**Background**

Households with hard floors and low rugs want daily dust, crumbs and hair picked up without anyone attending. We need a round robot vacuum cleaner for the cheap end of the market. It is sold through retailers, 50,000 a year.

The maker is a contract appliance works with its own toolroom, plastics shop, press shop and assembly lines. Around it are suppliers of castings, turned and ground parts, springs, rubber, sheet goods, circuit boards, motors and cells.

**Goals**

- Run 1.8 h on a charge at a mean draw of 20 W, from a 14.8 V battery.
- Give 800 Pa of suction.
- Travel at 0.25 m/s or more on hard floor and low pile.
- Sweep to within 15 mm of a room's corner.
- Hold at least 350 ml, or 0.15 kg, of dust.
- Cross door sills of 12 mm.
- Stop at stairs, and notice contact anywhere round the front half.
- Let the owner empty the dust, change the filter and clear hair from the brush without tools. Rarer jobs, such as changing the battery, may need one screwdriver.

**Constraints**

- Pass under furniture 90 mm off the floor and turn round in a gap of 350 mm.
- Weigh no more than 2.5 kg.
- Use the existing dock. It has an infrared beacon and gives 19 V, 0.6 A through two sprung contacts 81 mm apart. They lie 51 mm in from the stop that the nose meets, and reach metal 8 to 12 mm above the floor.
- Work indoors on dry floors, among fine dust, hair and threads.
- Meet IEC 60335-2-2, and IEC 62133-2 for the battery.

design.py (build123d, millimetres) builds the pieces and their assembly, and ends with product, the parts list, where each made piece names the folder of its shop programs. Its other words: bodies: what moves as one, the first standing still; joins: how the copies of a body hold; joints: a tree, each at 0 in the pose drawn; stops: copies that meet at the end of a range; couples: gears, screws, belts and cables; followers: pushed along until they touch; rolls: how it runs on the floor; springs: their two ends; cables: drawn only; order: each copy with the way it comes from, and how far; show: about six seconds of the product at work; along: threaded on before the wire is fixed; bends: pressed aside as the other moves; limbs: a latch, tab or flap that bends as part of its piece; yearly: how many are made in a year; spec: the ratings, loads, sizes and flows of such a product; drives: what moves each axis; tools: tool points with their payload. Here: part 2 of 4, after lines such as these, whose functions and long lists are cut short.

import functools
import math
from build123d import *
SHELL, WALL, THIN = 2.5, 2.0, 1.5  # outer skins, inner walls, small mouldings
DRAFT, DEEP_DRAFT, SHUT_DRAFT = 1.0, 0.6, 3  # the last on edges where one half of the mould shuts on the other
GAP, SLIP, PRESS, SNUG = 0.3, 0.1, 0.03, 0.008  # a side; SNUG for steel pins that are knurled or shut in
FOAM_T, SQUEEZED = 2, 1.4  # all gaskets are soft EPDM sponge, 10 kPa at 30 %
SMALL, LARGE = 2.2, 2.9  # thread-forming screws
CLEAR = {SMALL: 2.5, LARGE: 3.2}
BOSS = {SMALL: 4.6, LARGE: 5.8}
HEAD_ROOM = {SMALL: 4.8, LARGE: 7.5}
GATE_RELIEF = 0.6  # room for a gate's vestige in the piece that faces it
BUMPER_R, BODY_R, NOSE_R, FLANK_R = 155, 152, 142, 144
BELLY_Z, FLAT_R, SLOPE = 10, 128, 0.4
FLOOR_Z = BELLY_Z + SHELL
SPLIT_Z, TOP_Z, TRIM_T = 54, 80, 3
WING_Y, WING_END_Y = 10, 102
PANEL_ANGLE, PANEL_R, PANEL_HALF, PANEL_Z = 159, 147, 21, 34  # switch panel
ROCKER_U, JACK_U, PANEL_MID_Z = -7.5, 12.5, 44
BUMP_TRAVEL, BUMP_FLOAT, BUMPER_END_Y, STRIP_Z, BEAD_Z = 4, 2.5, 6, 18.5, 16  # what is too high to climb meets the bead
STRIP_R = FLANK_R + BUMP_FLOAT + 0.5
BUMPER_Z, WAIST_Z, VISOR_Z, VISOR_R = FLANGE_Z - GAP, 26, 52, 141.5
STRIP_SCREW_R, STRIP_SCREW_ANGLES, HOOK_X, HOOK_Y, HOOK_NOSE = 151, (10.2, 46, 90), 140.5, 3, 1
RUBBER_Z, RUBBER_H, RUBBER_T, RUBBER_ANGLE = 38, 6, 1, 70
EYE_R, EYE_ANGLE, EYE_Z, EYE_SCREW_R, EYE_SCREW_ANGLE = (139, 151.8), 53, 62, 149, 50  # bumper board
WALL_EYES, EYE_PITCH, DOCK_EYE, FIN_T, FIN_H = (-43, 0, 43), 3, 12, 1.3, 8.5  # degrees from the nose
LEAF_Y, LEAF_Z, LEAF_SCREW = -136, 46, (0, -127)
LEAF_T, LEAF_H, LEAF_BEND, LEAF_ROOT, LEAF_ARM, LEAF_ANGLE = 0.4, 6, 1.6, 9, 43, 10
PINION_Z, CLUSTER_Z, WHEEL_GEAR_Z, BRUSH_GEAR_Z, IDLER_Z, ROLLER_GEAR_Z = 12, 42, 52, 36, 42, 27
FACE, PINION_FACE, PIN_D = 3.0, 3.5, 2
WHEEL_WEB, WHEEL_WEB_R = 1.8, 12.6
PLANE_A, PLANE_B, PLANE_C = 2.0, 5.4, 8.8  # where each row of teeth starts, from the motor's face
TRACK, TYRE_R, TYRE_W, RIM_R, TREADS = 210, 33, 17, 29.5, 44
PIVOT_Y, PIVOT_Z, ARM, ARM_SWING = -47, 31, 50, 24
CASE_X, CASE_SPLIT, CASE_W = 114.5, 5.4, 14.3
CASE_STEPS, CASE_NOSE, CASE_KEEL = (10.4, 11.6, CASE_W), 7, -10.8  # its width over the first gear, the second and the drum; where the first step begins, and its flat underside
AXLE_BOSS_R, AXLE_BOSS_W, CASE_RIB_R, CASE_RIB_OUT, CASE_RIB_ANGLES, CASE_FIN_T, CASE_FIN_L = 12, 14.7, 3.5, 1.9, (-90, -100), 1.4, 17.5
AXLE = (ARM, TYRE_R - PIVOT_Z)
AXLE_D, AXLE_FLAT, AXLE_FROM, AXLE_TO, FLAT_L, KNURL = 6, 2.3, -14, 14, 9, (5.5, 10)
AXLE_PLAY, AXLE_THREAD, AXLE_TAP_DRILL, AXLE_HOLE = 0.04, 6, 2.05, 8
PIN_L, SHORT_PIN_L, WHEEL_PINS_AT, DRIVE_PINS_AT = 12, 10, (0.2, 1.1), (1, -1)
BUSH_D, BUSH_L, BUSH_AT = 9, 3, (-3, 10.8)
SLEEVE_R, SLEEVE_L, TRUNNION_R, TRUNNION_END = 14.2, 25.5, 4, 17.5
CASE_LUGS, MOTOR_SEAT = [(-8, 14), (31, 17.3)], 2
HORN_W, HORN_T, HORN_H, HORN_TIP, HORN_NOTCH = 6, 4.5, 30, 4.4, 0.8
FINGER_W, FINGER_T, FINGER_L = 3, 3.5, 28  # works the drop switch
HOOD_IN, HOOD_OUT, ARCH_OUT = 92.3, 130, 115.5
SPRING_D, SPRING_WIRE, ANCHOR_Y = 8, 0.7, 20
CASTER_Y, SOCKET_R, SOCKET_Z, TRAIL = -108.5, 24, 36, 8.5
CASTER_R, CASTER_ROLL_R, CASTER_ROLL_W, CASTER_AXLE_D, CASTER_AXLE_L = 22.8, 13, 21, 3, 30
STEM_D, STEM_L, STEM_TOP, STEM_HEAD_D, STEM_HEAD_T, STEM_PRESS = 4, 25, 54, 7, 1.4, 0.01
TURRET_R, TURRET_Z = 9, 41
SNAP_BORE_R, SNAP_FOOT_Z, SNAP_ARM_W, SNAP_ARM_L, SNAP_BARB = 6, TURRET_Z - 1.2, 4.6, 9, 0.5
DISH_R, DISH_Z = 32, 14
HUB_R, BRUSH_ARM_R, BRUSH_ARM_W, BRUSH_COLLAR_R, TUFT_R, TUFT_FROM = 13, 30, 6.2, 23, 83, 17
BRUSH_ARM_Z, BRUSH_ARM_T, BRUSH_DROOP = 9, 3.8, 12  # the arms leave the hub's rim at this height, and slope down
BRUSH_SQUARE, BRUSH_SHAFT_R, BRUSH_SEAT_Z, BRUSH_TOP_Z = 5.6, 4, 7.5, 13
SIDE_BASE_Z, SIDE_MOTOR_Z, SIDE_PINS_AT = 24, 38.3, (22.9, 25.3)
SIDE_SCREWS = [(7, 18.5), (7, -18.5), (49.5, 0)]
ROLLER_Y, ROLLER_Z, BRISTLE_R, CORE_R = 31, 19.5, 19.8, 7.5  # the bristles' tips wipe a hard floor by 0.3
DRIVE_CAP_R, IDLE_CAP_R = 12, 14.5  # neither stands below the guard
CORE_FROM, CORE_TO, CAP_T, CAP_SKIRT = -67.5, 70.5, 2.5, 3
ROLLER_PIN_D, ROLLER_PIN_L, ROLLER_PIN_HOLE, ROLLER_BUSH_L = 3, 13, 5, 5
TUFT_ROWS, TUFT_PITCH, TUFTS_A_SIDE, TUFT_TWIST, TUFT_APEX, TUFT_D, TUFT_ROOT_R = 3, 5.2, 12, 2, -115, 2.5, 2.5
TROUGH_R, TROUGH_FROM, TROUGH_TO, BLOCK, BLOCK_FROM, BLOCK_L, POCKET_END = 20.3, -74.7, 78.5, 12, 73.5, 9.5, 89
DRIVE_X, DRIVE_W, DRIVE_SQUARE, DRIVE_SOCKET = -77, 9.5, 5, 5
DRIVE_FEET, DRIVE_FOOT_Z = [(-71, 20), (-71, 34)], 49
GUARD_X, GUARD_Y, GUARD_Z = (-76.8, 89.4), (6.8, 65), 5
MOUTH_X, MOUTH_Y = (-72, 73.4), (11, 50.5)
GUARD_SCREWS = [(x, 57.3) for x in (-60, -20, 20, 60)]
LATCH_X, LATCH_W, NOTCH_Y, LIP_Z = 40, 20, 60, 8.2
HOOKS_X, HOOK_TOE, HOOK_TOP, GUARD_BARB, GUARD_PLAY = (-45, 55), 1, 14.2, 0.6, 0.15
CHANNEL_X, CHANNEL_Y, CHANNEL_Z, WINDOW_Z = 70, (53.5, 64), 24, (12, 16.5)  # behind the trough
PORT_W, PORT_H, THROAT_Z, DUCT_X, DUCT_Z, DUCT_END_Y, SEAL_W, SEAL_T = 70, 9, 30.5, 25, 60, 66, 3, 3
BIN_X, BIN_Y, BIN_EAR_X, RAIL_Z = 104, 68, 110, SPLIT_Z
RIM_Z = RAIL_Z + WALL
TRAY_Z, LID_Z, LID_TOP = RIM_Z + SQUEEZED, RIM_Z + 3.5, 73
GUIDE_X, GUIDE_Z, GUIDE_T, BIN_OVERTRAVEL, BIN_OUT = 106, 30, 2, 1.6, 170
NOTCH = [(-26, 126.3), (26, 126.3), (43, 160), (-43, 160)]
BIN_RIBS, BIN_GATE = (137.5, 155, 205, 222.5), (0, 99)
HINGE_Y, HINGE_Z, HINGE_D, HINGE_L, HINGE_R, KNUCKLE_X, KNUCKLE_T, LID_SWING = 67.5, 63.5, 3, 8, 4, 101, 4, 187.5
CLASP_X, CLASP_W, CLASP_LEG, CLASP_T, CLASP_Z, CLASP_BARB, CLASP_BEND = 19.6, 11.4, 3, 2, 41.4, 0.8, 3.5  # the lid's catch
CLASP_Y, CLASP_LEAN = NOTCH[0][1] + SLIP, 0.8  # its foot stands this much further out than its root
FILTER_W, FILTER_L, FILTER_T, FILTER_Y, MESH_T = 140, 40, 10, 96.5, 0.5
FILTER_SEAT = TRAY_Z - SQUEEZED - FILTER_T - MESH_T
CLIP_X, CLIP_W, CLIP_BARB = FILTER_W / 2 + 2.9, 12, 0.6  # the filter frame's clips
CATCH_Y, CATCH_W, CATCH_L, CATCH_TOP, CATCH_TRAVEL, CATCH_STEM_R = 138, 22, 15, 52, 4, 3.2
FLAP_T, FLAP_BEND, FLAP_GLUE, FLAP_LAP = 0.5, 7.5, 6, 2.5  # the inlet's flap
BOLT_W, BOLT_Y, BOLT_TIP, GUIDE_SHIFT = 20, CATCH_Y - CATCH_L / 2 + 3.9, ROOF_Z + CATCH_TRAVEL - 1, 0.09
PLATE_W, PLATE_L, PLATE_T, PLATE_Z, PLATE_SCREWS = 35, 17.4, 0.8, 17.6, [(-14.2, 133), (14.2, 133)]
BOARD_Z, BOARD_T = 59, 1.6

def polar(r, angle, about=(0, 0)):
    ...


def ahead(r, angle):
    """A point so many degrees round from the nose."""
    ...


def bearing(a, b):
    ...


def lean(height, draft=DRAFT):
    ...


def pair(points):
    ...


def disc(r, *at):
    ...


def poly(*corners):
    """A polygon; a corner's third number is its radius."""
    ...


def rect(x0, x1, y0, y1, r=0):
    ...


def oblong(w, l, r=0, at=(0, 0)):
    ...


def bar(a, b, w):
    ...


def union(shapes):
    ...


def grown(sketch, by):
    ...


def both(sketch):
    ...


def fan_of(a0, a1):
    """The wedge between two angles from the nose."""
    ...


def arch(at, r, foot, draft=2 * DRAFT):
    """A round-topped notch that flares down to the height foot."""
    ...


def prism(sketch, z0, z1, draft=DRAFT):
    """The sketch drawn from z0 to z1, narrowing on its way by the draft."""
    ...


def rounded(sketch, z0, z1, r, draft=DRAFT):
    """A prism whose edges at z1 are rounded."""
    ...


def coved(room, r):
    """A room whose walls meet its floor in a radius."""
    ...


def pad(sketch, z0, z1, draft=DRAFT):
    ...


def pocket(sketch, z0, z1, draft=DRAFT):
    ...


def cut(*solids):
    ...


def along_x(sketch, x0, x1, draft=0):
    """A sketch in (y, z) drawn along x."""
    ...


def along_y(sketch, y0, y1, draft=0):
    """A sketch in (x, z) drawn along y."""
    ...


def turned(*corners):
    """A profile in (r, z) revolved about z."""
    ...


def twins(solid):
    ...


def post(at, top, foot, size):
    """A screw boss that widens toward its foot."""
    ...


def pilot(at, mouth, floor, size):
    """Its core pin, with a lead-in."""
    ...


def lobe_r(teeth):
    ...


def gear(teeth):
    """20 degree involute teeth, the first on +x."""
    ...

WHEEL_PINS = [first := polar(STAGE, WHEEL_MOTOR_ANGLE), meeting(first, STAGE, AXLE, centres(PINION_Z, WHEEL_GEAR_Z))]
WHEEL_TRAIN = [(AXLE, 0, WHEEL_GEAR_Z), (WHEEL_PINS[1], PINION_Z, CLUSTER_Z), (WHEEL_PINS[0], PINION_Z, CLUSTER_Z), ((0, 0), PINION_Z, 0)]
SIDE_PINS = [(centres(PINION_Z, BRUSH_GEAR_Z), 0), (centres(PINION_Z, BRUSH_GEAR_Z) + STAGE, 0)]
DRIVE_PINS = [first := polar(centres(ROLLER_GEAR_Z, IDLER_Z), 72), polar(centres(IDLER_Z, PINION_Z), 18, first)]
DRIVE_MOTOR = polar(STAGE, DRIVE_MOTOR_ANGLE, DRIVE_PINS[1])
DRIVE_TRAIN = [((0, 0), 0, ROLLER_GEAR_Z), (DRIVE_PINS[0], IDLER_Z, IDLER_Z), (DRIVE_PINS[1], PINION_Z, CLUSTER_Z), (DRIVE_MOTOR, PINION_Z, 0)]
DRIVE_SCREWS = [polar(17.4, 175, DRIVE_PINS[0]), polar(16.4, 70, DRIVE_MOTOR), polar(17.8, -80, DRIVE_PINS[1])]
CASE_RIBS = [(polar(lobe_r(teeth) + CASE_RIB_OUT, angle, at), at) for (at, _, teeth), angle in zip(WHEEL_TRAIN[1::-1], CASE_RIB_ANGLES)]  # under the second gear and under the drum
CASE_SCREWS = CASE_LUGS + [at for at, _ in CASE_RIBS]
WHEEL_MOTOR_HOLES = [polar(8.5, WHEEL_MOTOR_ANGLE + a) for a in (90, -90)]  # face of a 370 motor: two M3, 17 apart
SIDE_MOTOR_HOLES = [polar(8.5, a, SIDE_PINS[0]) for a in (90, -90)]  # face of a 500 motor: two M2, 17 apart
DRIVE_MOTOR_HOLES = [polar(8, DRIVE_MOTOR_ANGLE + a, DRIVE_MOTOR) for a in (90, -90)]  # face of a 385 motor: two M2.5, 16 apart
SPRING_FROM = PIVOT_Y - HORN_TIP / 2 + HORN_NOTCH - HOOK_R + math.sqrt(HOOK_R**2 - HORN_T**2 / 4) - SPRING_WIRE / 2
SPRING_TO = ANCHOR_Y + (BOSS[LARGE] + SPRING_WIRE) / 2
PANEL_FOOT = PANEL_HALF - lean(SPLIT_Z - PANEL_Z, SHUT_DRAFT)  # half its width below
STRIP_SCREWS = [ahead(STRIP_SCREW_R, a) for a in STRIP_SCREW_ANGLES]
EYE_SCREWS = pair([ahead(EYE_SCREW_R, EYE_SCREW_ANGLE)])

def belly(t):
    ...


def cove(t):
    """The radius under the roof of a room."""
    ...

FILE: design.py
def make_switch_panel():
    """Lies face up: x runs along the wall, y up from the panel's middle."""
    low, high = PANEL_Z - PANEL_MID_Z, SPLIT_Z - PANEL_MID_Z
    with BuildPart() as panel:
        pad(rect(-PANEL_HALF - 3, PANEL_HALF + 3, low - 2, high), -THIN, 0, 0)
        outline = poly((-PANEL_FOOT, low), (PANEL_FOOT, low), (PANEL_HALF, high), (-PANEL_HALF, high))
        rim = prism(outline - grown(outline, -THIN), 0, 5)
        add(rim & along_y(disc(BODY_R - 0.2, (0, -PANEL_R)), -20, 20))
        pocket(oblong(19.2, 12.9, 0, (ROCKER_U, 0)) + disc(4.1, (JACK_U, 0)), -THIN, 0, 0)
    return panel.part


def bumper_r(z):
    return BUMPER_R - lean(abs(z - WAIST_Z), DEEP_DRAFT)


def make_bumper():
    waist, lap = WAIST_Z, VISOR_Z + THIN
    inner = lambda z: 2 * BUMPER_R - bumper_r(z) - SHELL
    span, bosses = rect(-170, 170, -170, BUMPER_END_Y), disc(BOSS[SMALL] / 2, *pair(STRIP_SCREWS)) + both(union(bar(at, ahead(BUMPER_R - 1.5, a), 3.6) for at, a in zip(STRIP_SCREWS, STRIP_SCREW_ANGLES)))
    with BuildPart() as bumper:
        wall = turned((inner(BUMPER_Z), BUMPER_Z), (bumper_r(BUMPER_Z), BUMPER_Z), (BUMPER_R, waist), (bumper_r(VISOR_Z), VISOR_Z), (bumper_r(VISOR_Z) - 1, VISOR_Z), (bumper_r(VISOR_Z) - 1, lap), (inner(lap), lap), (inner(waist), waist))
        add(wall & (prism(span, waist, lap) + prism(span, waist, BUMPER_Z)))
        pad(bosses, waist, BUMPER_Z)
        pad(bosses, waist, waist + 2.7)
        cut(*[pilot(at, BUMPER_Z, BUMPER_Z + 5.7, SMALL) for at in pair(STRIP_SCREWS)])
    return bumper.part


def make_bumper_visor():  # dark, but clear to infrared
    foot, top, seat = bumper_r(VISOR_Z), bumper_r(TOP_Z), EYE_Z + BOARD_T + THIN
    with BuildPart() as visor:
        wall = turned((foot - 0.95, VISOR_Z), (foot, VISOR_Z), (top, TOP_Z, 5), (VISOR_R, TOP_Z), (VISOR_R, TOP_Z - WALL), (top - WALL, TOP_Z - WALL, 3), (foot - WALL, VISOR_Z + THIN + 0.1), (foot - 1, VISOR_Z + THIN + 0.1))
        add(wall & prism(rect(-170, 170, -170, BUMPER_END_Y - 0.3), VISOR_Z, TOP_Z, SHUT_DRAFT))
        add([post(at, seat, TOP_Z - 1.2, SMALL) for at in EYE_SCREWS])
        pad(both(bar(ahead(EYE_SCREW_R, EYE_SCREW_ANGLE), ahead(top - 1.6, EYE_SCREW_ANGLE), 1.4)), TOP_Z - 3, seat + 1, DEEP_DRAFT)
        cut(*[pilot(at, seat, TOP_Z - WALL - 0.5, SMALL) for at in EYE_SCREWS])
    return visor.part


def make_sensor_shroud():
    """A black comb on the bumper board, its fins out to the visor. It gives each wall emitter and receiver a cell, and shades each dock receiver from the other side."""
    back, reach = EYE_R[0], bumper_r(EYE_Z + BOARD_T + FIN_H) - WALL - 0.45
    cells = [bar(ahead(back + 0.3, a + k * EYE_PITCH), ahead(reach, a + k * EYE_PITCH), FIN_T) for a in WALL_EYES for k in (-1, 0, 1)]
    shades = both(bar(ahead(back + 0.5, DOCK_EYE - 2.6), ahead(reach - 0.2, DOCK_EYE - 1), FIN_T))
    with BuildPart() as shroud:
        pad((disc(back + THIN) - disc(back)) & fan_of(-EYE_SCREW_ANGLE - 1.4, EYE_SCREW_ANGLE + 1.4), 0, 5, DEEP_DRAFT)
        pad(union(cells) + shades, 0, FIN_H, DEEP_DRAFT)
        pad(disc(2.8, *EYE_SCREWS) + both(bar(ahead(back + 0.5, EYE_SCREW_ANGLE), ahead(EYE_SCREW_R, EYE_SCREW_ANGLE), 5.6)), 0, THIN, 0)
        pocket(disc(CLEAR[SMALL] / 2, *EYE_SCREWS), 0, THIN, 0)
    return shroud.part


def make_rubber_strip():
    r = bumper_r(RUBBER_Z + RUBBER_H / 2)
    with BuildPart() as strip:
        extrude((disc(r + RUBBER_T) - disc(r)) & fan_of(-RUBBER_ANGLE, RUBBER_ANGLE), RUBBER_H)
    return strip.part


def make_right_bumper_strip():
    nose = poly((-1, -150), (18.5, -150), (23, -144), (-1, -144))
    flank = poly(ahead(145, 45.5), ahead(150.6, 47.5), ahead(160, 53), ahead(150.6, 62), ahead(145, 64.5)) & disc(150.6)
    hook = poly((HOOK_X, HOOK_Y), (160, HOOK_Y), (160, 20), (HOOK_X - HOOK_NOSE, 20), (HOOK_X - HOOK_NOSE, HOOK_Y + HOOK_NOSE))
    ramp = poly((FLANK_R, HOOK_Y), (FLANK_R + 2 * BUMP_FLOAT, HOOK_Y - 2 * BUMP_TRAVEL), (160, HOOK_Y))  # rides on the corner of the hook's seat, and centres the bumper
    inside = disc(STRIP_R) + rect(0, STRIP_R, -8, HOOK_Y) + nose + flank - hook - ramp
    bead = [(BUMPER_R - 1.7, STRIP_Z), (BUMPER_R - 1.5, BEAD_Z), (BUMPER_R - 0.2, BEAD_Z, 0.5)]
    with BuildPart() as strip:
        add(turned((135, STRIP_Z), *bead, (BUMPER_R, BUMPER_Z), (135, BUMPER_Z)) & prism(rect(0.1, 160, -160, BUMPER_END_Y) - inside, BUMPER_Z, BEAD_Z))
        pocket(disc(HEAD_ROOM[SMALL] / 2 - 0.2, *STRIP_SCREWS), STRIP_Z, BUMPER_Z - 1.4, 0)
        pocket(disc(CLEAR[SMALL] / 2, *STRIP_SCREWS), STRIP_Z, BUMPER_Z, 0)
    return strip.part


def make_left_bumper_strip():
    with BuildPart() as strip:
        add(make_right_bumper_strip())
        mirror(about=Plane.YZ, mode=Mode.REPLACE)
    return strip.part


def make_bumper_spring():
    """A T of spring strip. Its back lies in y = 0, its tab on z = 0."""
    r, t, top = LEAF_BEND, LEAF_T, -LEAF_BEND - 1
    knee = lambda radius: (LEAF_ROOT + lean(radius, LEAF_ANGLE / 2), radius - r - t, radius)
    tip = lambda radius: polar(LEAF_ARM + lean(radius, LEAF_ANGLE / 2), -LEAF_ANGLE, knee(radius))
    half = [knee(r + t), tip(r + t), tip(r), knee(r)]
    with BuildPart() as leaf:
        pad(poly(*half, *[(-c[0], *c[1:]) for c in half[::-1]]), top, top - LEAF_H, 0)
        reach = LEAF_SCREW[1] - LEAF_Y
        add(along_x(poly((-t, top), (-t, t, r + t), (reach + 4, t), (reach + 4, 0), (0, 0, r), (0, top)), -4, 4))
        pocket(disc(CLEAR[SMALL] / 2, (0, reach)), 0, t, 0)
    return leaf.part


# Caster
def caster_dome(t):
    with BuildSketch() as s:
        with BuildLine():
            rim = ThreePointArc((0, 5 + t), (13 - t / 2, 8.9 + 0.85 * t), (CASTER_R - 0.3 - t, 21 + t / 3))
            Polyline(rim @ 1, (CASTER_R - t, SOCKET_Z - 3 + t), (0, SOCKET_Z - 3 + t), rim @ 0)
        make_face()
    return Solid.revolve((Plane.XZ * s.sketch).face(), 360, Axis.Z)


def caster_hollows(t):
    half = CASTER_ROLL_W / 2 + 0.6 + t
    tunnel = rounded(rect(-half, half, TRAIL - CASTER_ROLL_R - 1 - t, 40, 2 + t), 4, 2 * CASTER_ROLL_R + 1 + t, cove(t))
    return tunnel + rounded(disc(17.5 + t, (0, TRAIL)), 4, CASTER_ROLL_R + 2.2 + t, cove(t))


def make_caster_body():
    cheek = CASTER_ROLL_W / 2 + 0.45
    with BuildPart() as body:
        add(caster_dome(0))
        cut(caster_dome(1.8) - caster_hollows(1.8))
        add(prism(oblong(50, 1.2) + oblong(1.2, 50), SOCKET_Z - 3.5, 4, -DEEP_DRAFT) & caster_dome(1))  # ribs that steady the stem's boss
        cut(caster_hollows(0))
        pad(both(rect(cheek, cheek + 2, TRAIL - 3.8, TRAIL + 3.8)), CASTER_ROLL_R + 3, CASTER_ROLL_R - 3.4)
        pad(disc(STEM_D + 1), 2 * CASTER_ROLL_R + 2, SNAP_FOOT_Z)
        pocket(disc(STEM_D / 2), SNAP_FOOT_Z, 2 * CASTER_ROLL_R + 2.4, 0)
        pocket(disc(STEM_D / 2), SNAP_FOOT_Z - 5, SNAP_FOOT_Z, -DEEP_DRAFT)  # the stem's knurl fills this taper
        cut(along_x(disc(CASTER_AXLE_D / 2 - SNUG, (TRAIL, CASTER_ROLL_R)), -16, 16))
    return body.part


def make_caster_roller():
    r, w, bore = CASTER_ROLL_R, CASTER_ROLL_W / 2, CASTER_AXLE_D / 2 + 0.1
    half = [(bore + lean(w, DEEP_DRAFT), w), (3.3, w), (3.5, 1, 1), (r - 3, 1, 1), (r - 2.8, w), (r - 1.6, w, 0.6), (r - 0.7, w / 2), (r - 0.4, 2), (r - 0.1, 1.6)]
    with BuildPart() as roller:
        add(turned(*half, (r, 0), *[(c[0], -c[1], *c[2:]) for c in half[::-1]], (bore, 0)))
    return roller.part


def make_caster_bush():
    """Stays on the stem. Its two arms snap over the chassis' boss, and let go when the caster is pulled."""
    r, tip, barb = SNAP_BORE_R - SLIP / 2, STEM_TOP + 0.8, SNAP_BORE_R + SNAP_BARB
    root, bore = tip - SNAP_ARM_L, STEM_D / 2 + 0.07
    arm = poly((3, SNAP_FOOT_Z), (5.5, SNAP_FOOT_Z), (5.6, STEM_TOP - 0.3), (barb, tip - 0.1), (barb, tip + 0.1), (5.5, tip + 1.9), (4.5, tip + 1.9), (4.3, root), (3, root))
    with BuildPart() as bush:
        pad(disc(r + THIN) & oblong(7, 20), SNAP_FOOT_Z, TURRET_Z, 0)
        pad(disc(r) & oblong(6.7, 20), STEM_TOP, TURRET_Z, -DEEP_DRAFT)
        add(twins(along_y(arm, -5, 5) & prism(oblong(20, SNAP_ARM_W), SNAP_FOOT_Z, tip + 2, SHUT_DRAFT)))
        pocket(union(oblong(3.8, 1.6, 0.6, (0, y)) for y in (-4, 4)), STEM_TOP, TURRET_Z + 0.5, DEEP_DRAFT)
        pocket(disc(bore), STEM_TOP, STEM_TOP - 3, 0)
        pocket(disc(bore), STEM_TOP - 3, SNAP_FOOT_Z, -DRAFT / 2)
    return bush.part


def make_caster_stem():
    with BuildPart() as stem:
        add(turned((0, -STEM_L), (STEM_D / 2 - 0.4, -STEM_L), (STEM_D / 2 + STEM_PRESS, 0.6 - STEM_L), (STEM_D / 2 + STEM_PRESS, 0), (STEM_HEAD_D / 2, 0, 0.3), (STEM_HEAD_D / 2, STEM_HEAD_T, 0.5), (0, STEM_HEAD_T)))
    return stem.part


# Gears
def pinion(bore):
    with BuildPart() as wheel:
        extrude(gear(PINION_Z) - disc(bore / 2 - PRESS), FACE + 0.2)
    return wheel.part


def make_motor_pinion():
    return pinion(2)


def make_roller_pinion():
    return pinion(2.3)


def make_cluster_gear():
    with BuildPart() as cluster:
        extrude(gear(CLUSTER_Z), FACE)
        pad(gear(PINION_Z), FACE, FACE + PINION_FACE, 0)
        pocket(disc(9.8) - disc(4.4), 0, 1.2, 0)
        pocket(disc(PIN_D / 2 + 0.08), 0, FACE + PINION_FACE, 0)
    return cluster.part


def make_idler_gear():
    with BuildPart() as idler:
        extrude(gear(IDLER_Z), FACE)
        pocket(disc(9.8) - disc(3), FACE, FACE - 1.2, 0)
        pocket(disc(PIN_D / 2 + 0.08), 0, FACE, 0)
    return idler.part


def make_wheel_gear():
    hub = KNURL[0] - PLANE_C
    with BuildPart() as wheel:
        extrude(gear(WHEEL_GEAR_Z), PINION_FACE)
        pad(disc(5.2), 0, hub)
        pocket(disc(WHEEL_WEB_R), PINION_FACE, WHEEL_WEB, 0)
        pocket(disc((AXLE_D - AXLE_PLAY) / 2 - PRESS), hub, PINION_FACE, 0)
    return wheel.part


def make_brush_gear():
    """Gear, journal and square end in one; z as in the robot."""
    top = SIDE_MOTOR_Z - PLANE_C
    with BuildPart() as wheel:
        pad(gear(BRUSH_GEAR_Z), top, top - PINION_FACE, 0)
        pad(disc(BRUSH_SHAFT_R), top - PINION_FACE, BRUSH_TOP_Z, 0.5)
        pad(oblong(BRUSH_SQUARE, BRUSH_SQUARE, 1), BRUSH_TOP_Z, BRUSH_SEAT_Z, 0.5)
        pocket(disc(2.2), top, BRUSH_TOP_Z + 2.5)
        cut(pilot((0, 0), BRUSH_SEAT_Z, BRUSH_TOP_Z + 1.2, SMALL))
    return wheel.part


def make_roller_gear():
    with BuildPart() as wheel:
        pad(gear(ROLLER_GEAR_Z), PLANE_B, PLANE_B + PINION_FACE, 0)
        pad(disc(5), PLANE_B, 0.1, 0.5)
        pad(disc(2), PLANE_B + PINION_FACE, DRIVE_W + THIN - 0.2, 0)
        pocket(oblong(DRIVE_SQUARE + 0.4, DRIVE_SQUARE + 0.4, 0.6), 0.1, DRIVE_SOCKET + 2, 0.5)
        add(turned((0, 0.1), (3.9, 0.1), (2.6, 1), (0, 1)), mode=Mode.SUBTRACT)
    return wheel.part


def pin_seat(at, floor, mouth):
    return prism(disc(PIN_D / 2 - SNUG, at), floor, mouth, 0)


def pin_steady(at, floor, mouth):
    return prism(disc(PIN_D / 2 + 0.03, at), floor, mouth, -DRAFT)


def lugs(screws, train):
    """Screw lugs, each tied to the lobe round the nearest shaft."""
    nearest = lambda at: min((shaft[0] for shaft in train), key=lambda shaft: math.dist(at, shaft))
    return union(disc(BOSS[SMALL] / 2 + 0.4, at) + bar(at, nearest(at), 3) for at in screws)


# Wheel module. x runs back along the arm from its pivot, y up, z outboard from the motor's face.
def case_lobes(t=0):
    """Round the first gear, with a flat underside, round the second, and the drum round the wheel's gear."""
    first = disc(lobe_r(CLUSTER_Z) - t, WHEEL_PINS[0]) + rect(0, WHEEL_PINS[1][0], CASE_KEEL + t, WHEEL_PINS[0][1])
    return [first, disc(lobe_r(CLUSTER_Z) - t, WHEEL_PINS[1]), disc(lobe_r(WHEEL_GEAR_Z) - t, AXLE)]


def case_plan():
    return union([*case_lobes(), disc(SLEEVE_R + 0.2)])


def case_ribs():
    """Round ribs that run across the underside, each with a screw in it."""
    return [disc(CASE_RIB_R, at) + bar(at, polar(CASE_RIB_R, bearing(at, shaft), at), 2 * CASE_RIB_R - 1) for at, shaft in CASE_RIBS]


def case_fins():
    """A thin rib down from each side of the axle's boss."""
    return union(rect(u - CASE_FIN_T / 2, u + CASE_FIN_T / 2, AXLE[1] - CASE_FIN_L, AXLE[1] - AXLE_BOSS_R) for u in (ARM - AXLE_BOSS_R, ARM + AXLE_BOSS_R))


def case_flange():
    return case_plan() + lugs(CASE_LUGS, WHEEL_TRAIN) + case_ribs() + case_fins()


def case_steps(t):
    """The outer case widens in steps toward the drum, with a turret over the last pinion. With t, the room inside."""
    first, second, drum = case_lobes(t + 0.05)
    plans = [first & rect(CASE_NOSE + t, ARM, -ARM, ARM), second, drum + disc(lobe_r(PINION_Z) - t, WHEEL_PINS[1])]
    return [rounded(plan, CASE_SPLIT + (0 if t else THIN), w - t, 0.7 if t else 1) for plan, w in zip(plans, CASE_STEPS)]


def make_right_inner_case():
    with BuildPart() as case:
        pad(case_flange(), 0, CASE_SPLIT)
        pad(bar(polar(SLEEVE_R, 90 + ARM_SWING), polar(FINGER_L, 90 + ARM_SWING), FINGER_W), 0, FINGER_T, 0.5)  # stands upright against the drop switch when the wheel hangs free
        cut(rounded(grown(case_plan(), -THIN), CASE_SPLIT, THIN, THIN / 2))
        pad(disc(SLEEVE_R - 0.05) - disc(12.35), 0, -SLEEVE_L, 0.5)  # takes the motor, and is the arm's inner journal
        pad(disc(BUSH_D / 2 + 1.7, AXLE), 0, BUSH_AT[0], 0)
        pad(disc(2.6, WHEEL_PINS[0]), THIN, PLANE_A - 0.15, 0)
        pad(disc(2.4, WHEEL_PINS[1]), THIN, PLANE_B - 0.15)
        pad(disc(5.4, AXLE), THIN, KNURL[0] - 0.25)
        pad(disc(3, *WHEEL_MOTOR_HOLES), THIN, MOTOR_SEAT, 0)
        pocket(disc(BUSH_D / 2 - PRESS, AXLE), BUSH_AT[0], BUSH_AT[0] + BUSH_L, 0)
        pocket(disc(AXLE_D / 2 + 0.4, AXLE), CASE_SPLIT, BUSH_AT[0])
        pocket(disc(3.25) + disc(1.6, *WHEEL_MOTOR_HOLES), 0, MOTOR_SEAT, 0)
        pad(disc(2.2, WHEEL_PINS[0]), 0, -0.7, 0)
        cut(*[pin_seat(at, z, CASE_SPLIT) for at, z in zip(WHEEL_PINS, WHEEL_PINS_AT)])
        cut(*[pilot(at, CASE_SPLIT, 0, SMALL) for at in CASE_SCREWS])
    return case.part


def make_right_outer_case():
    flange = CASE_SPLIT + THIN
    edge = [(TRUNNION_R + 0.8, 0), (HORN_W / 2, 15), (HORN_W / 2, HORN_H - 5), (HORN_TIP / 2, HORN_H - 2), (HORN_TIP / 2, HORN_H + 3, 1)]
    horn = poly(*edge, *[(-c[0], *c[1:]) for c in edge[::-1]])
    with BuildPart() as case:
        pad(case_flange(), CASE_SPLIT, flange, 0)
        add(case_steps(0))
        pad(disc(AXLE_BOSS_R, AXLE), CASE_W - 1, AXLE_BOSS_W, 0)
        add([prism(rib, flange, w, DEEP_DRAFT) for rib, w in zip(case_ribs(), (CASE_STEPS[1], AXLE_BOSS_W))])
        pad(case_fins(), flange, CASE_W - 0.3, DEEP_DRAFT)
        pad(disc(2.4, WHEEL_PINS[0]), CASE_STEPS[0], WHEEL_PINS_AT[0] + PIN_L + 1.2)
        pad(horn - rect(-HORN_W, HORN_NOTCH - HORN_TIP / 2, HORN_H - 0.6, HORN_H + 0.6), CASE_SPLIT, CASE_SPLIT + HORN_T, 0.5)  # notched for the spring's hook
        pad(disc(TRUNNION_R + 1.2), flange, HOOD_OUT - CASE_X - 0.6)
        pad(disc(TRUNNION_R), flange, TRUNNION_END, 0.5)
        cut(*case_steps(THIN))
        pocket(disc(2.6), CASE_SPLIT, TRUNNION_END - THIN)
        pad(disc(2.4, WHEEL_PINS[0]), CASE_STEPS[0] - THIN, PLANE_A + FACE + PINION_FACE + 0.15, 0)
        pad(disc(2.4, WHEEL_PINS[1]), CASE_W - THIN, PLANE_B + FACE + PINION_FACE + 0.15, 0)
        pad(disc(BUSH_D / 2 + 1.7, AXLE), CASE_W, BUSH_AT[1], 0)
        pocket(disc(BUSH_D / 2 - PRESS, AXLE), BUSH_AT[1], BUSH_AT[1] + BUSH_L, 0)
        pocket(disc(AXLE_D / 2 + 0.4, AXLE), BUSH_AT[1], CASE_W + 1, 0)
        pocket(disc(HEAD_ROOM[SMALL] / 2 - 0.1, *[at for at, _ in CASE_RIBS]), flange, CASE_W + 1, -DEEP_DRAFT)
        pocket(disc(CLEAR[SMALL] / 2, *CASE_SCREWS), CASE_SPLIT, CASE_W, 0)
        cut(*[pin_steady(at, z + PIN_L + 0.2, CASE_SPLIT) for at, z in zip(WHEEL_PINS, WHEEL_PINS_AT)])
    return case.part


def make_left_inner_case():
    with BuildPart() as case:
        add(make_right_inner_case())
        mirror(about=Plane.XZ, mode=Mode.REPLACE)
    return case.part


def make_left_outer_case():
    with BuildPart() as case:
        add(make_right_outer_case())
        mirror(about=Plane.XZ, mode=Mode.REPLACE)
    return case.part


def make_wheel_axle():
    r = (AXLE_D - AXLE_PLAY) / 2
    with BuildPart() as axle:
        add(turned((0, AXLE_FROM), (r - 0.4, AXLE_FROM), (r, AXLE_FROM + 0.4), (r, AXLE_TO - 0.4), (r - 0.4, AXLE_TO), (0, AXLE_TO)))
        pocket(rect(AXLE_FLAT, r + 1, -r, r), AXLE_FROM, AXLE_FROM + FLAT_L, 0)
        pocket(disc(1.25), AXLE_FROM, AXLE_FROM + AXLE_THREAD, 0)  # M2.5
        cut(turned((0, AXLE_FROM), (AXLE_TAP_DRILL / 2, AXLE_FROM), (AXLE_TAP_DRILL / 2, AXLE_FROM + AXLE_HOLE), (0, AXLE_FROM + AXLE_HOLE + 0.6)))
    return axle.part


def wheel_rim():
    """The hub's outside, from its inboard face at z = 0."""
    return [(0, 0), (RIM_R + 1, 0), (RIM_R + 1, 1), (RIM_R, 1), (RIM_R - lean(TYRE_W - 1, DEEP_DRAFT), TYRE_W)]


def make_wheel_hub():
    seat = CASE_X + AXLE_FROM - (TRACK - TYRE_W) / 2
    hub_end = seat + FLAT_L + 1.7
    with BuildPart() as hub:
        add(turned(*wheel_rim(), (wheel_rim()[-1][0] - 1.4, TYRE_W), (RIM_R - 2, 1.8, 0.8), (0, 1.8)))
        pad(disc(5.2), 1, hub_end, DEEP_DRAFT)
        pad(union(bar(polar(4, a), polar(RIM_R - 1.2, a), 1.3) for a in range(0, 360, 60)), 1, 10, DEEP_DRAFT)
        pocket(disc(AXLE_D / 2 + 0.03) - rect(AXLE_FLAT + 0.05, 4, -4, 4), seat, seat + FLAT_L - 0.3, -DEEP_DRAFT)
        pocket(disc(AXLE_D / 2 + 0.2), seat + FLAT_L - 0.3, hub_end, -8)
        pocket(disc(3), 0, seat - 1.8, 0)
        pocket(disc(1.4), 0, seat, 0)
    return hub.part


def make_tyre():
    """Two staggered rows of blocks beside a middle band; z = 0 is the inboard face of the wheel."""
    middle, root = 1 + (TYRE_W - 1) / 2, TYRE_R - 1.3
    with BuildPart() as tyre:
        add(turned(wheel_rim()[-2], (TYRE_R - 0.6, 1), (TYRE_R, middle - 1), (TYRE_R - 0.4, middle - 0.6), (TYRE_R - 0.45, middle + 0.6), (TYRE_R, middle + 1), (TYRE_R - 0.6, TYRE_W), wheel_rim()[-1]))
        for face, stagger in ((0, 0), (TYRE_W + 1, 0.5)):
            groove = prism(rect(root, TYRE_R + 2, -0.9, 0.9), face, middle + math.copysign(0.5, face - middle))
            cut(*[Rot(0, 0, 360 * (k + stagger) / TREADS) * groove for k in range(TREADS)])
    return tyre.part


def make_arm_spring():
    with BuildPart() as spring:
        extrude(disc(SPRING_D / 2) - disc(SPRING_D / 2 - SPRING_WIRE), SPRING_TO - SPRING_FROM)
    return spring.part


# Side brush drive. x runs inboard from the brush's axis; z as in the robot.
def side_plan():
    return union([disc(lobe_r(BRUSH_GEAR_Z)), disc(lobe_r(CLUSTER_Z), *SIDE_PINS)])


def side_ears():
    return union(disc(3, at) + bar(at, (min(at[0], SIDE_PINS[1][0]) + 2 * bool(at[1]), 0), 5) for at in SIDE_SCREWS)

def make_side_gear_base():
    top = SIDE_BASE_Z + THIN
    with BuildPart() as base:
        pad(side_plan() + side_ears(), SIDE_BASE_Z, top, 0)
        pad(disc(BRUSH_SHAFT_R + 1.8), SIDE_BASE_Z, DISH_Z + SHELL + 1)  # the plain bush
        pad(disc(BRUSH_SHAFT_R + 1.8), top, SIDE_MOTOR_Z - PLANE_C - PINION_FACE, 0)
        pad(disc(2.4, SIDE_PINS[0]), SIDE_BASE_Z, SIDE_PINS_AT[0] - 1.2, 0)
        pad(disc(2.4, SIDE_PINS[0]), top, SIDE_MOTOR_Z - PLANE_B - FACE - PINION_FACE - 0.1, 0)
        pad(disc(2.4, SIDE_PINS[1]), top, SIDE_MOTOR_Z - PLANE_A - FACE - PINION_FACE - 0.1)
        pocket(disc(BRUSH_SHAFT_R + 0.12), top + 1, DISH_Z + WALL, 0.5)
        cut(*[pin_seat(at, z, SIDE_MOTOR_Z) for at, z in zip(SIDE_PINS, SIDE_PINS_AT)])
        pocket(disc(CLEAR[SMALL] / 2, *SIDE_SCREWS), SIDE_BASE_Z, top, 0)
    return base.part


def make_side_gear_case():
    foot, under = SIDE_BASE_Z + THIN, SIDE_MOTOR_Z - THIN
    with BuildPart() as case:
        pad(side_plan() + side_ears(), foot, foot + WALL, 0)
        pad(side_plan(), foot + WALL, SIDE_MOTOR_Z)
        cut(rounded(grown(side_plan(), -THIN), foot, under, THIN / 2))
        pad(disc(1.6, (-4, 0)), under, SIDE_MOTOR_Z - PLANE_C + 0.3)  # holds the output gear down
        pad(disc(2.6, SIDE_PINS[1]), under, SIDE_MOTOR_Z - PLANE_A + 0.15, 0)
        pocket(disc(3.15, SIDE_PINS[0]) + disc(1.1, *SIDE_MOTOR_HOLES), under - 1, SIDE_MOTOR_Z, 0)
        cut(pin_steady(SIDE_PINS[1], SIDE_PINS_AT[1] + PIN_L + 0.1, under - 1))
        pocket(disc(CLEAR[SMALL] / 2, *SIDE_SCREWS), foot, foot + WALL, 0)
    return case.part


def make_felt_washer():
    with BuildPart() as felt:
        extrude(disc(BRUSH_SHAFT_R + 3) - disc(BRUSH_SHAFT_R - 0.2), 1.2)
    return felt.part


def arm_z(r):
    """The height of a brush arm's middle."""
    return BRUSH_ARM_Z - lean(r - HUB_R, BRUSH_DROOP)


def along_arm(section, r0, r1):
    """A sketch across the arm, drawn down its slope."""
    return Solid.extrude((Pos(r0, 0, arm_z(r0)) * (Plane.YZ * section)).face(), Vector(r1 - r0, 0, arm_z(r1) - arm_z(r0)))


def tuft_root():
    return along_arm(oblong(4.4, 1.8), TUFT_FROM, BRUSH_ARM_R + 2)


def make_brush_hub():
    """Coned below so that it rides over a sill, and soft so that its arms fold."""
    section = lambda w, t: poly((-w / 2, 0), (0.3 - w / 2, -t / 2), (w / 2 - 0.3, -t / 2), (w / 2, 0), (w / 2 - 0.3, t / 2), (0.3 - w / 2, t / 2))
    arm = along_arm(section(BRUSH_ARM_W, BRUSH_ARM_T), HUB_R - 5, BRUSH_ARM_R) + along_arm(section(BRUSH_ARM_W + 0.6, BRUSH_ARM_T + 0.4), BRUSH_COLLAR_R, BRUSH_ARM_R)
    with BuildPart() as hub:
        add(turned((0, 3.6), (4, 3.6), (HUB_R, BRUSH_ARM_Z - 0.6), (HUB_R, BRUSH_ARM_Z), (HUB_R - 0.2, BRUSH_TOP_Z), (0, BRUSH_TOP_Z)))
        add([Rot(0, 0, a) * arm for a in (0, 120, 240)])
        cut(turned((6, BRUSH_TOP_Z), (6.1, BRUSH_SEAT_Z), (HUB_R - 2.1, BRUSH_ARM_Z + 1), (HUB_R - 2, BRUSH_TOP_Z)))
        pocket(oblong(BRUSH_SQUARE + 0.1, BRUSH_SQUARE + 0.1, 1), BRUSH_TOP_Z, BRUSH_SEAT_Z - GATE_RELIEF, 0.5)
        pad(disc(2), BRUSH_SEAT_Z - GATE_RELIEF, BRUSH_SEAT_Z, 0)  # the gear's end seats on this, and its gate lies beside it
        pocket(disc(HEAD_ROOM[SMALL] / 2), 3, BRUSH_SEAT_Z - 1.8, 0)
        pocket(disc(CLEAR[SMALL] / 2), 3, BRUSH_SEAT_Z, 0)
        cut(*[Rot(0, 0, a) * tuft_root() for a in (0, 120, 240)])
    return hub.part


def make_side_tuft():
    """A bundle of straight nylon bristles, which the arm aims 6 mm into the floor."""
    with BuildPart() as tuft:
        add(tuft_root())
        for row, rise, r in ((-0.25, 0.45, 0.4), (0.25, -0.45, 0.36)):
            for k in range(-2, 3):
                start = Vector(BRUSH_ARM_R + 1, 0.86 * k, arm_z(BRUSH_ARM_R + 1) + rise)
                tip = Vector(*polar(TUFT_R - (row > 0), 1.7 * (k + row)), 0.8 + rise / 2)
                way = Vector(*polar(1, bearing(tuple(start), tuple(tip))), -lean(1, BRUSH_DROOP))
                add(Solid.sweep(Face(Wire.make_circle(r, Plane(start, z_dir=way))), Edge.make_tangent_arc(start, way, tip)))
    return tuft.part


def drive_plan():
    return union([disc(lobe_r(BRUSH_GEAR_Z)), disc(lobe_r(IDLER_Z), DRIVE_PINS[0]), disc(lobe_r(CLUSTER_Z), DRIVE_PINS[1]), disc(14, DRIVE_MOTOR)])


def make_roller_gear_case():
    foot, slots = DRIVE_FOOT_Z - ROLLER_Z, [ROLLER_Y - y for _, y in DRIVE_FEET]
    with BuildPart() as case:
        pad(drive_plan() + lugs(DRIVE_SCREWS, DRIVE_TRAIN), 0, DRIVE_W)
        pad(rect(slots[1] - 5, slots[0] + 5, 8, foot + 2.5), 0, THIN, 0)
        pad(rect(slots[1] - 5, slots[0] + 5, foot, foot + 2.5), 0, DRIVE_X - DRIVE_FEET[0][0] - 4, 0.5)
        cut(*[along_y(arch((u, DRIVE_X - DRIVE_FEET[0][0]), CLEAR[LARGE] / 2, -12), foot - 1, foot + 3) for u in slots])
        cut(rounded(grown(drive_plan(), -THIN), DRIVE_W, THIN, THIN / 2))
        pad(disc(8.2), THIN, PLANE_B - 0.3)
        pad(disc(2.4, DRIVE_PINS[0]), THIN, PLANE_B - 0.15)
        pad(disc(2.6, DRIVE_PINS[1]), THIN, PLANE_A - 0.15, 0)
        cut(turned((0, PLANE_B), (6.9, PLANE_B), (6.5 - PRESS, PLANE_B - 1.4), (6.5 - PRESS, PLANE_B - 4.2), (5.6, PLANE_B - 4.2), (5.5, 0), (0, 0)))  # the bush's seat
        pocket(disc(5.1, DRIVE_MOTOR) + disc(1.35, *DRIVE_MOTOR_HOLES), 0, THIN, 0)
        pad(disc(2.2, DRIVE_PINS[1]), 0, DRIVE_PINS_AT[1] - 1, 0)
        cut(*[pin_seat(at, z, PLANE_B) for at, z in zip(DRIVE_PINS, DRIVE_PINS_AT)])
        cut(*[pilot(at, DRIVE_W, THIN, SMALL) for at in DRIVE_SCREWS])
    return case.part


def make_roller_gear_lid():
    with BuildPart() as lid:
        pad(grown(drive_plan() + lugs(DRIVE_SCREWS, DRIVE_TRAIN), -0.15), DRIVE_W, DRIVE_W + THIN, 0)
        pad(disc(2.6, *DRIVE_PINS), DRIVE_W, PLANE_B + FACE + 0.25, 0)
        pad(disc(3.6), DRIVE_W, PLANE_B + PINION_FACE + 0.2, 0)
        pad(disc(2.4, *DRIVE_PINS), DRIVE_W + THIN, DRIVE_PINS_AT[0] + SHORT_PIN_L + 1.1, 0)
        pocket(disc(2.1) + disc(CLEAR[SMALL] / 2, *DRIVE_SCREWS), PLANE_B, DRIVE_W + THIN, 0)
        cut(*[pin_steady(at, DRIVE_PINS_AT[0] + SHORT_PIN_L + 0.1, PLANE_B) for at in DRIVE_PINS])
    return lid.part


# Roller. z runs along its axis, as x does in the robot.
def tufts():
    """Place along the roller, and angle round it, of each tuft in the chevron rows."""
    return [(k * TUFT_PITCH, TUFT_APEX + 360 * row / TUFT_ROWS + TUFT_TWIST * abs(k) * TUFT_PITCH) for row in range(TUFT_ROWS) for k in range(-TUFTS_A_SIDE, TUFTS_A_SIDE + 1)]


def at_tuft(along, angle):
    return Rot(0, 0, angle) * Pos(TUFT_ROOT_R, 0, along) * Rot(0, 90, 0)


def make_roller_core():
    """A solid rod, so that each tuft is stapled two diameters deep."""
    hole = lambda d, depth: turned((0, -0.3 * d), (d / 2, 0), (d / 2, depth), (0, depth))
    with BuildPart() as core:
        pad(disc(CORE_R), CORE_FROM, CORE_TO, 0)
        cut(*[at_tuft(*tuft) * hole(TUFT_D, CORE_R) for tuft in tufts()])
        cut(Pos(0, 0, CORE_TO - ROLLER_PIN_HOLE) * hole(ROLLER_PIN_D, ROLLER_PIN_HOLE))
    return core.part


def make_roller_tuft():
    with BuildPart() as tuft:
        length = BRISTLE_R - TUFT_ROOT_R - 0.1
        add(turned((0, 0), (TUFT_D / 2 + PRESS, 0), (TUFT_D / 2 + PRESS, CORE_R - TUFT_ROOT_R + 0.5), (TUFT_D / 2 + 0.7, length), (0, length)))
    return tuft.part


def cap_skirt(way):
    """The ring that is cemented over the core's end."""
    pad(disc(CORE_R + THIN) - disc(CORE_R + SLIP / 2), 0, way * CAP_SKIRT, 0)


def make_drive_cap():
    end = DRIVE_X - DRIVE_SOCKET - CORE_FROM
    with BuildPart() as cap:
        pad(disc(DRIVE_CAP_R), 0, -CAP_T, 0)
        cap_skirt(1)
        pad(disc(4.4), -CAP_T, DRIVE_X - CORE_FROM + 0.3)
        pad(oblong(DRIVE_SQUARE, DRIVE_SQUARE, 0.8), DRIVE_X - CORE_FROM + 0.3, end)
        pocket(disc(2.6), 0, DRIVE_X - CORE_FROM + 2)
        pocket(disc(1), end, end + DRIVE_SOCKET - 0.5)
    return cap.part


def make_idle_cap():
    with BuildPart() as cap:
        pad(disc(IDLE_CAP_R), 0, CAP_T, 0)
        cap_skirt(-1)
        pad(disc(3), CAP_T, CAP_T + 0.3, 0)
        pocket(disc(ROLLER_PIN_D / 2 - SNUG), CAP_T + 1, 0, 0)
    return cap.part


def make_bearing_block():
    with BuildPart() as block:
        pad(oblong(BLOCK, BLOCK, 1.5), 0, BLOCK_L, 0.5)
        pocket(disc(3 - PRESS), 0, ROLLER_BUSH_L, 0)
        pocket(disc(2.4), ROLLER_BUSH_L, BLOCK_L - THIN)
    return block.part


def guard_latch():
    """A U-shaped spring with two barbs and a finger tab between them."""
    top, half = CHANNEL_Z - 1, LATCH_W / 2
    leg = NOTCH_Y - 0.1
    spring = poly((leg - 1.5, GUARD_Z + 1), (leg - 1.25, top, 1.9), (leg + 2.9, top, 1.9), (leg + 3.5, GUARD_Z + 1.5), (leg + 2.1, GUARD_Z + 1.5), (leg + 1.7, top - 1.3, 0.75), (leg + 0.15, top - 1.3, 0.75), (leg, GUARD_Z + 1))
    sill, reach = WINDOW_Z[0] + GAP, CHANNEL_Y[1] + GUARD_BARB
    barb = poly((leg + 2.6, sill), (reach, sill), (reach, sill + 0.5), (leg + 2.6, WINDOW_Z[1] - 0.3))
    sides = prism(rect(-half - GAP, half + GAP, 50, 70), GUARD_Z, CHANNEL_Z, SHUT_DRAFT)
    barbs = along_x(barb, -half, half) - prism(rect(-half + 2.6, half - 2.6, 50, 70), GUARD_Z, CHANNEL_Z, -SHUT_DRAFT)
    return ((along_x(spring, -half, half) + barbs) & sides) + prism(rect(-half + 2.7, half - 2.7, leg + 2.1, GUARD_Y[1]), GUARD_Z + 2, GUARD_Z + 0.3, 0)


def make_roller_guard():
    face = GUARD_Z + WALL
    outline = rect(*GUARD_X, *GUARD_Y, 3) - union(oblong(26.5, 12, 1, (x, NOTCH_Y + 6)) for x in (-LATCH_X, LATCH_X))
    with BuildPart() as guard:
        pad(outline, BELLY_Z, GUARD_Z, 3)
        fillet(guard.faces().sort_by(Axis.Z)[0].edges(), 0.8)
        pocket(rect(GUARD_X[0] + 1.6, GUARD_X[1] - 1.6, MOUTH_Y[0] - 2.2, NOTCH_Y - THIN, 1) + union(rect(x0, x1, 50, GUARD_Y[1] - 1.6) for x0, x1 in ((-74, -55), (-25, 25), (55, 86))), BELLY_Z, face, 0)
        pocket(rect(*MOUTH_X, *MOUTH_Y), GUARD_Z, face, 0)
        add([Pos(x, 0) * guard_latch() for x in (-LATCH_X, LATCH_X)])
        for x in HOOKS_X:  # hooks on top of the front bar
            y, toe = GUARD_Y[0] + SLIP, FLOOR_Z + GUARD_PLAY
            add(along_x(poly((y, BELLY_Z - 0.5), (y + 1.3, BELLY_Z - 0.5), (y + 1.2, HOOK_TOP), (y, HOOK_TOP), (y - HOOK_TOE, toe + 0.7), (y - HOOK_TOE, toe), (y, toe)), x - 5, x + 5) & prism(oblong(10, 20, 0, (x, y)), 9, 20))
        # ribs that keep the hooks forward, and a cradle and a back stop for the bearing block
        pad(both(rect(11.3, 12.7, NOTCH_Y + 1, CHANNEL_Y[1] - SLIP)), face, FLOOR_Z)
        pad(rect(BLOCK_FROM + 5, BLOCK_FROM + 7, ROLLER_Y - 3.5, ROLLER_Y + 3.5), face, ROLLER_Z - BLOCK / 2 - 0.1)
        pad(rect(BLOCK_FROM + BLOCK_L + 0.1, BLOCK_FROM + BLOCK_L + 2.1, ROLLER_Y - 3.5, ROLLER_Y + 3.5), face, ROLLER_Z + 3)
        pad(disc(3.6, *GUARD_SCREWS), face, LIP_Z, 0)
        pocket(rect(*MOUTH_X, MOUTH_Y[1] + 1.7, MOUTH_Y[1] + 3.1), face, face - 0.7, 0)  # takes the lip's bead
        pocket(disc(HEAD_ROOM[SMALL] / 2, *GUARD_SCREWS), GUARD_Z, GUARD_Z + 1.9, 0)
        pocket(disc(CLEAR[SMALL] / 2, *GUARD_SCREWS), GUARD_Z, LIP_Z, 0)
    return guard.part


def lip_section():
    face, y = GUARD_Z + WALL, MOUTH_Y[1]
    return [(y + 1.8, face), (y + 1.8, face - 0.6), (y + 3, face - 0.6), (y + 3, LIP_Z), (y - 0.9, LIP_Z), (y - 5.2, 0.6), (y - 4.4, 0.1), (y - 0.3, face)]


def make_guard_lip():
    with BuildPart() as lip:
        add(along_x(poly(*lip_section()), MOUTH_X[0] + GAP, MOUTH_X[1] - GAP))
    return lip.part


def make_lip_retainer():
    with BuildPart() as retainer:
        pad(rect(-CHANNEL_X + 1, CHANNEL_X - 1, MOUTH_Y[1] + 0.5, NOTCH_Y - 3, 1) + disc(BOSS[SMALL] / 2 + 0.3, *GUARD_SCREWS), LIP_Z, BELLY_Z - 0.2, 0)
        pad(disc(BOSS[SMALL] / 2, *GUARD_SCREWS), BELLY_Z - 0.2, LIP_Z + 7.2)
        cut(*[pilot(at, LIP_Z, LIP_Z + 6, SMALL) for at in GUARD_SCREWS])
    return retainer.part


# Dust bin
@functools.cache
def bin_plan(t):
    return disc(BODY_R - t) & rect(-BIN_X + t, BIN_X - t, BIN_Y + t, 160, 3 - t / 2)


def rim_plan(t):
    return bin_plan(t) - grown(poly(*NOTCH), t)


def bin_inlet():
    return along_y(oblong(PORT_W, PORT_H, 2, (0, THROAT_Z)), BIN_Y - 1, BIN_Y + 3.2)


def latch_room(t):
    """The latch's guide. Its play lies behind the latch, since the keeper pushes the bolt forward."""
    return prism(oblong(CATCH_W + 0.8 + 2 * t, CATCH_L + 0.5 + 2 * t, 1 + t, (0, CATCH_Y + GUIDE_SHIFT)), 9, CATCH_TOP - CATCH_TRAVEL + (0 if t else 1), 0.5)


def plate_room(t):
    return prism(oblong(PLATE_W + 0.6 + 2 * t, PLATE_L + 0.6 + 2 * t, 1 + t, (0, CATCH_Y)), 9, PLATE_Z + t)


def bin_notch(t=SHELL):
    """The recess round the latch, above the floor. The rim ends in a leaning lip at each side of it."""
    inside = prism(poly(*NOTCH) & disc(BODY_R - WALL - 0.5), BELLY_Z, RIM_Z + 1, -DEEP_DRAFT / 1.1)
    return (inside + prism(poly(*NOTCH), RIM_Z + 1, BELLY_Z, SHUT_DRAFT)) & belly(t)


def clasp_notch():
    return along_y(rect(CLASP_X - CLASP_W / 2, CLASP_X + CLASP_W / 2, CLASP_Z - 6, CLASP_Z), CLASP_Y - 0.25, 200)


def bin_room(t):
    return prism(bin_plan(t) - grown(poly(*NOTCH), 1.2 * t), RIM_Z + 1, 5, DEEP_DRAFT) & belly(t * SHELL / WALL)


def make_dust_bin():
    ears = disc(BODY_R) & rect(-BIN_EAR_X, BIN_EAR_X, WING_END_Y + BIN_OVERTRAVEL, 160)
    lug, low, high = KNUCKLE_X + KNUCKLE_T + GAP, GUIDE_Z - GUIDE_T / 2, GUIDE_Z + GUIDE_T / 2
    guide = poly((BIN_Y + 3.5, GUIDE_Z - 0.5), (BIN_Y + 8, low), (WING_END_Y + 3, low), (WING_END_Y + 3, high), (BIN_Y + 8, high), (BIN_Y + 3.5, GUIDE_Z + 0.5))
    cheek = arch((HINGE_Y, HINGE_Z), HINGE_R, RIM_Z - 1) + poly((HINGE_Y, RIM_Z - 1), (WING_END_Y - 4, RIM_Z - 1), (WING_END_Y - 4, RIM_Z + 1), (HINGE_Y, HINGE_Z + HINGE_R - 0.5))
    tip = CLASP_Y + CLASP_LEAN + CLASP_BARB - SLIP
    nib = poly((CLASP_Y - 1, FLOOR_Z - 1), (tip + 0.4, FLOOR_Z - 1), (tip, CLASP_Z + 0.8), (CLASP_Y - 1, CLASP_Z + 6))
    with BuildPart() as dust_bin:
        add(prism(bin_plan(0) + ears, RIM_Z, 5, DEEP_DRAFT) & belly(0))
        pad(disc(BODY_R) & both(rect(BIN_X - 1, BIN_EAR_X, BIN_Y + 2, 160) + rect(lug - 0.2, BIN_EAR_X, HINGE_Y - HINGE_R - 0.5, BIN_Y + 3)), RAIL_Z, RIM_Z, 0)  # rails
        add(twins(along_x(guide, BIN_X - 1, GUIDE_X)))  # low guides, so that it doesn't cock
        cut(coved(bin_room(WALL), WALL / 2), bin_notch())
        # the band round the rim with its ticks, the land round the latch, and the ring round the gate
        ticks = union(bar(ahead(BODY_R - 8, a), ahead(BODY_R + 2, a), 1.3) for a in BIN_RIBS)
        cut(prism((disc(160) - disc(BODY_R - 5.5) - ticks - grown(poly(*NOTCH), 1.3)) + poly(*NOTCH) + (disc(2.4, BIN_GATE) - disc(1.8, BIN_GATE)), 5, 25, 0) - belly(0.5))
        ribs = union(bar(ahead(BODY_R - 8, a), ahead(BODY_R - 1.2, a), 1.3) for a in BIN_RIBS)
        add(prism(ribs, BELLY_Z, BELLY_Z + 20, DEEP_DRAFT) & belly(1))
        add([room & belly(1) for room in (latch_room(1.6), plate_room(1.8))])
        add([post(at, PLATE_Z + 7.5, PLATE_Z + 1, SMALL) for at in PLATE_SCREWS])
        cut(latch_room(0), plate_room(0), bin_inlet(), *[pilot(at, PLATE_Z, PLATE_Z + 6.3, SMALL) for at in PLATE_SCREWS])
        pocket(oblong(2 * GATE_RELIEF, 4, 0, (CATCH_W / 2 + 0.3, CATCH_Y)), PLATE_Z, PLATE_Z + CATCH_TRAVEL + 3, 0.5)  # the latch's gate runs in this groove
        add(twins(along_x(cheek, 0, 120) & prism(rect(lug, BIN_EAR_X - GAP, 60, 110), RIM_Z - 1, 70, DEEP_DRAFT)))  # hinge lugs
        add(along_x(nib, 0, 40) & prism(oblong(CLASP_W - 2 * (CLASP_LEG + GAP), 20, 0, (CLASP_X, CLASP_Y)), CLASP_Z + 6, BELLY_Z, -DEEP_DRAFT))  # a rib, notched for the lid's catch
        cut(clasp_notch())
        cut(*twins(along_x(disc(HINGE_D / 2 - SNUG, (HINGE_Y, HINGE_Z)), lug - 1, BIN_EAR_X)))
    return dust_bin.part


def make_inlet_flap():
    """A soft sheet, cut flat and glued to the wall above the inlet. It hangs shut over the inlet, and is drawn as the fan's air holds it open."""
    low, t, r = THROAT_Z + PORT_H / 2 + 0.5, FLAP_T, FLAP_BEND
    root, half = low + t + r, PORT_W / 2 + FLAP_LAP
    top, hang = root + FLAP_GLUE, root - (THROAT_Z - PORT_H / 2 - FLAP_LAP)
    wall = lambda z: BIN_Y + WALL + lean(RIM_Z + 1 - z, DEEP_DRAFT)
    tip = wall(low) + t + r + hang - math.pi / 2 * (r + t / 2)
    with BuildPart() as flap:
        add(along_x(poly((wall(top) + t, top), (wall(low) + t, low + t, r), (tip, low + t), (tip, low), (wall(low), low, r + t), (wall(top), top)), -half, half))
    return flap.part


def make_bin_gasket():
    with BuildPart() as gasket:
        extrude(rim_plan(0) - rim_plan(SEAL_W + 0.2), FOAM_T)
    return gasket.part


def basket(t):
    return oblong(FILTER_W + 0.8 + 2 * t, FILTER_L + 0.8 + 2 * t, 1 + t, (0, FILTER_Y))


def make_filter_frame():
    """A tray that holds the filter up against its gasket. Its two clips hook into the lid's floor, and are pinched in to free it."""
    foot, back, ledge = FILTER_SEAT - THIN, CLIP_X - THIN, LID_Z + SLIP
    clip = poly((back - 0.3, foot), (CLIP_X - 0.2, foot), (CLIP_X, ledge), (CLIP_X + CLIP_BARB, ledge), (CLIP_X + CLIP_BARB, ledge + 0.6), (CLIP_X - 0.4, ledge + 2.6), (back, ledge + 2.6))
    with BuildPart() as frame:
        pad(basket(THIN + 0.2), foot, TRAY_Z - 0.8, DEEP_DRAFT)
        pocket(basket(0), TRAY_Z, FILTER_SEAT, DEEP_DRAFT)
        pocket(oblong(FILTER_W + 10, CLIP_W + 3, 0, (0, FILTER_Y)), TRAY_Z, FILTER_SEAT, DEEP_DRAFT)
        add(twins(along_y(clip, 0, 160) & prism(oblong(160, CLIP_W, 0, (0, FILTER_Y)), foot, LID_TOP, SHUT_DRAFT)))
        pocket(union(oblong(FILTER_W / 3 - 4, FILTER_L - 6, 2, (k * (FILTER_W - 2) / 3, FILTER_Y)) for k in (-1, 0, 1)), FILTER_SEAT, foot, 0)
    return frame.part


def make_filter_gasket():
    with BuildPart() as gasket:
        extrude(oblong(FILTER_W, FILTER_L, 1.5) - oblong(FILTER_W - 7, FILTER_L - 7, 1), FOAM_T)
    return gasket.part


def make_filter_mesh():
    with BuildPart() as mesh:
        extrude(oblong(FILTER_W, FILTER_L, 1.5), MESH_T)
    return mesh.part


def lid_outlet():
    top = DUCT_Z + THIN + PORT_H
    return prism(rect(DUCT_X - PORT_W / 2, DUCT_X + PORT_W / 2, BIN_Y, BIN_Y + 3), top, LID_Z - 1, -SHUT_DRAFT)


def clip_slots(t):
    half = CLIP_W / 2 - lean(TRAY_Z - FILTER_SEAT, SHUT_DRAFT) + GAP + t
    return both(rect(CLIP_X - THIN - CLIP_BARB - 0.2 - t, CLIP_X + SLIP + t, FILTER_Y - half, FILTER_Y + half))


def knuckle_roots(t):
    return both(rect(KNUCKLE_X - 1.5 - t, BIN_X, BIN_Y, HINGE_Y + HINGE_R + t))


def make_bin_lid():
    """With its floor it is a shut box for the clean air. Opened, it swings right over until its front lies against the bin's."""
    knuckle = arch((HINGE_Y, HINGE_Z), HINGE_R, LID_Z) + poly((HINGE_Y, LID_Z), (HINGE_Y + 14, LID_Z), (HINGE_Y + 13.8, HINGE_Z), (HINGE_Y, HINGE_Z + HINGE_R - 0.5))
    with BuildPart() as lid:
        pad(rim_plan(0), LID_Z, LID_TOP)
        add(twins(along_x(knuckle, 0, 120) & prism(rect(KNUCKLE_X, KNUCKLE_X + KNUCKLE_T, 60, 90), LID_Z, 70, DEEP_DRAFT)))
        pocket(rim_plan(1.8) - knuckle_roots(0), LID_Z, LID_TOP - 1.8)
        pad(clip_slots(2.6) - clip_slots(1.1), LID_TOP - 1, LID_Z, DEEP_DRAFT)  # shut the clips' slots off from the clean air
        pad(disc(1.6, (0, FILTER_Y)), LID_TOP - 1, LID_Z, DEEP_DRAFT)  # backs the floor against the suction
        cut(lid_outlet(), *twins(along_x(disc(HINGE_D / 2 + SLIP, (HINGE_Y, HINGE_Z)), KNUCKLE_X - 0.5, BIN_EAR_X)))
    return lid.part


def clasp():
    """A loop that hangs in the bin's rear recess and springs over the nib there. A finger under its tab frees it."""
    y, toe, foot = CLASP_Y, CLASP_Y + CLASP_LEAN, CLASP_Z - 4
    out = toe + CLASP_T
    side = poly((y - 1, LID_Z), (y - 1, TRAY_Z), (y - SLIP, TRAY_Z), (toe + SLIP, foot + 1.5), (toe + 1.5, foot - 1), (out + 4, foot - 3), (out + 4, foot - 1.4), (out + 0.15, foot + 1.4), (y + CLASP_T - 0.15, LID_Z))
    window = prism(oblong(CLASP_W - 2 * CLASP_LEG, 6, 0, (CLASP_X, y + 3 - SLIP)), CLASP_Z, LID_Z + 1, -DEEP_DRAFT)
    return (along_x(side, 0, 40) & prism(oblong(CLASP_W, 20, 0, (CLASP_X, y)), foot - 3, LID_Z, DEEP_DRAFT)) - window
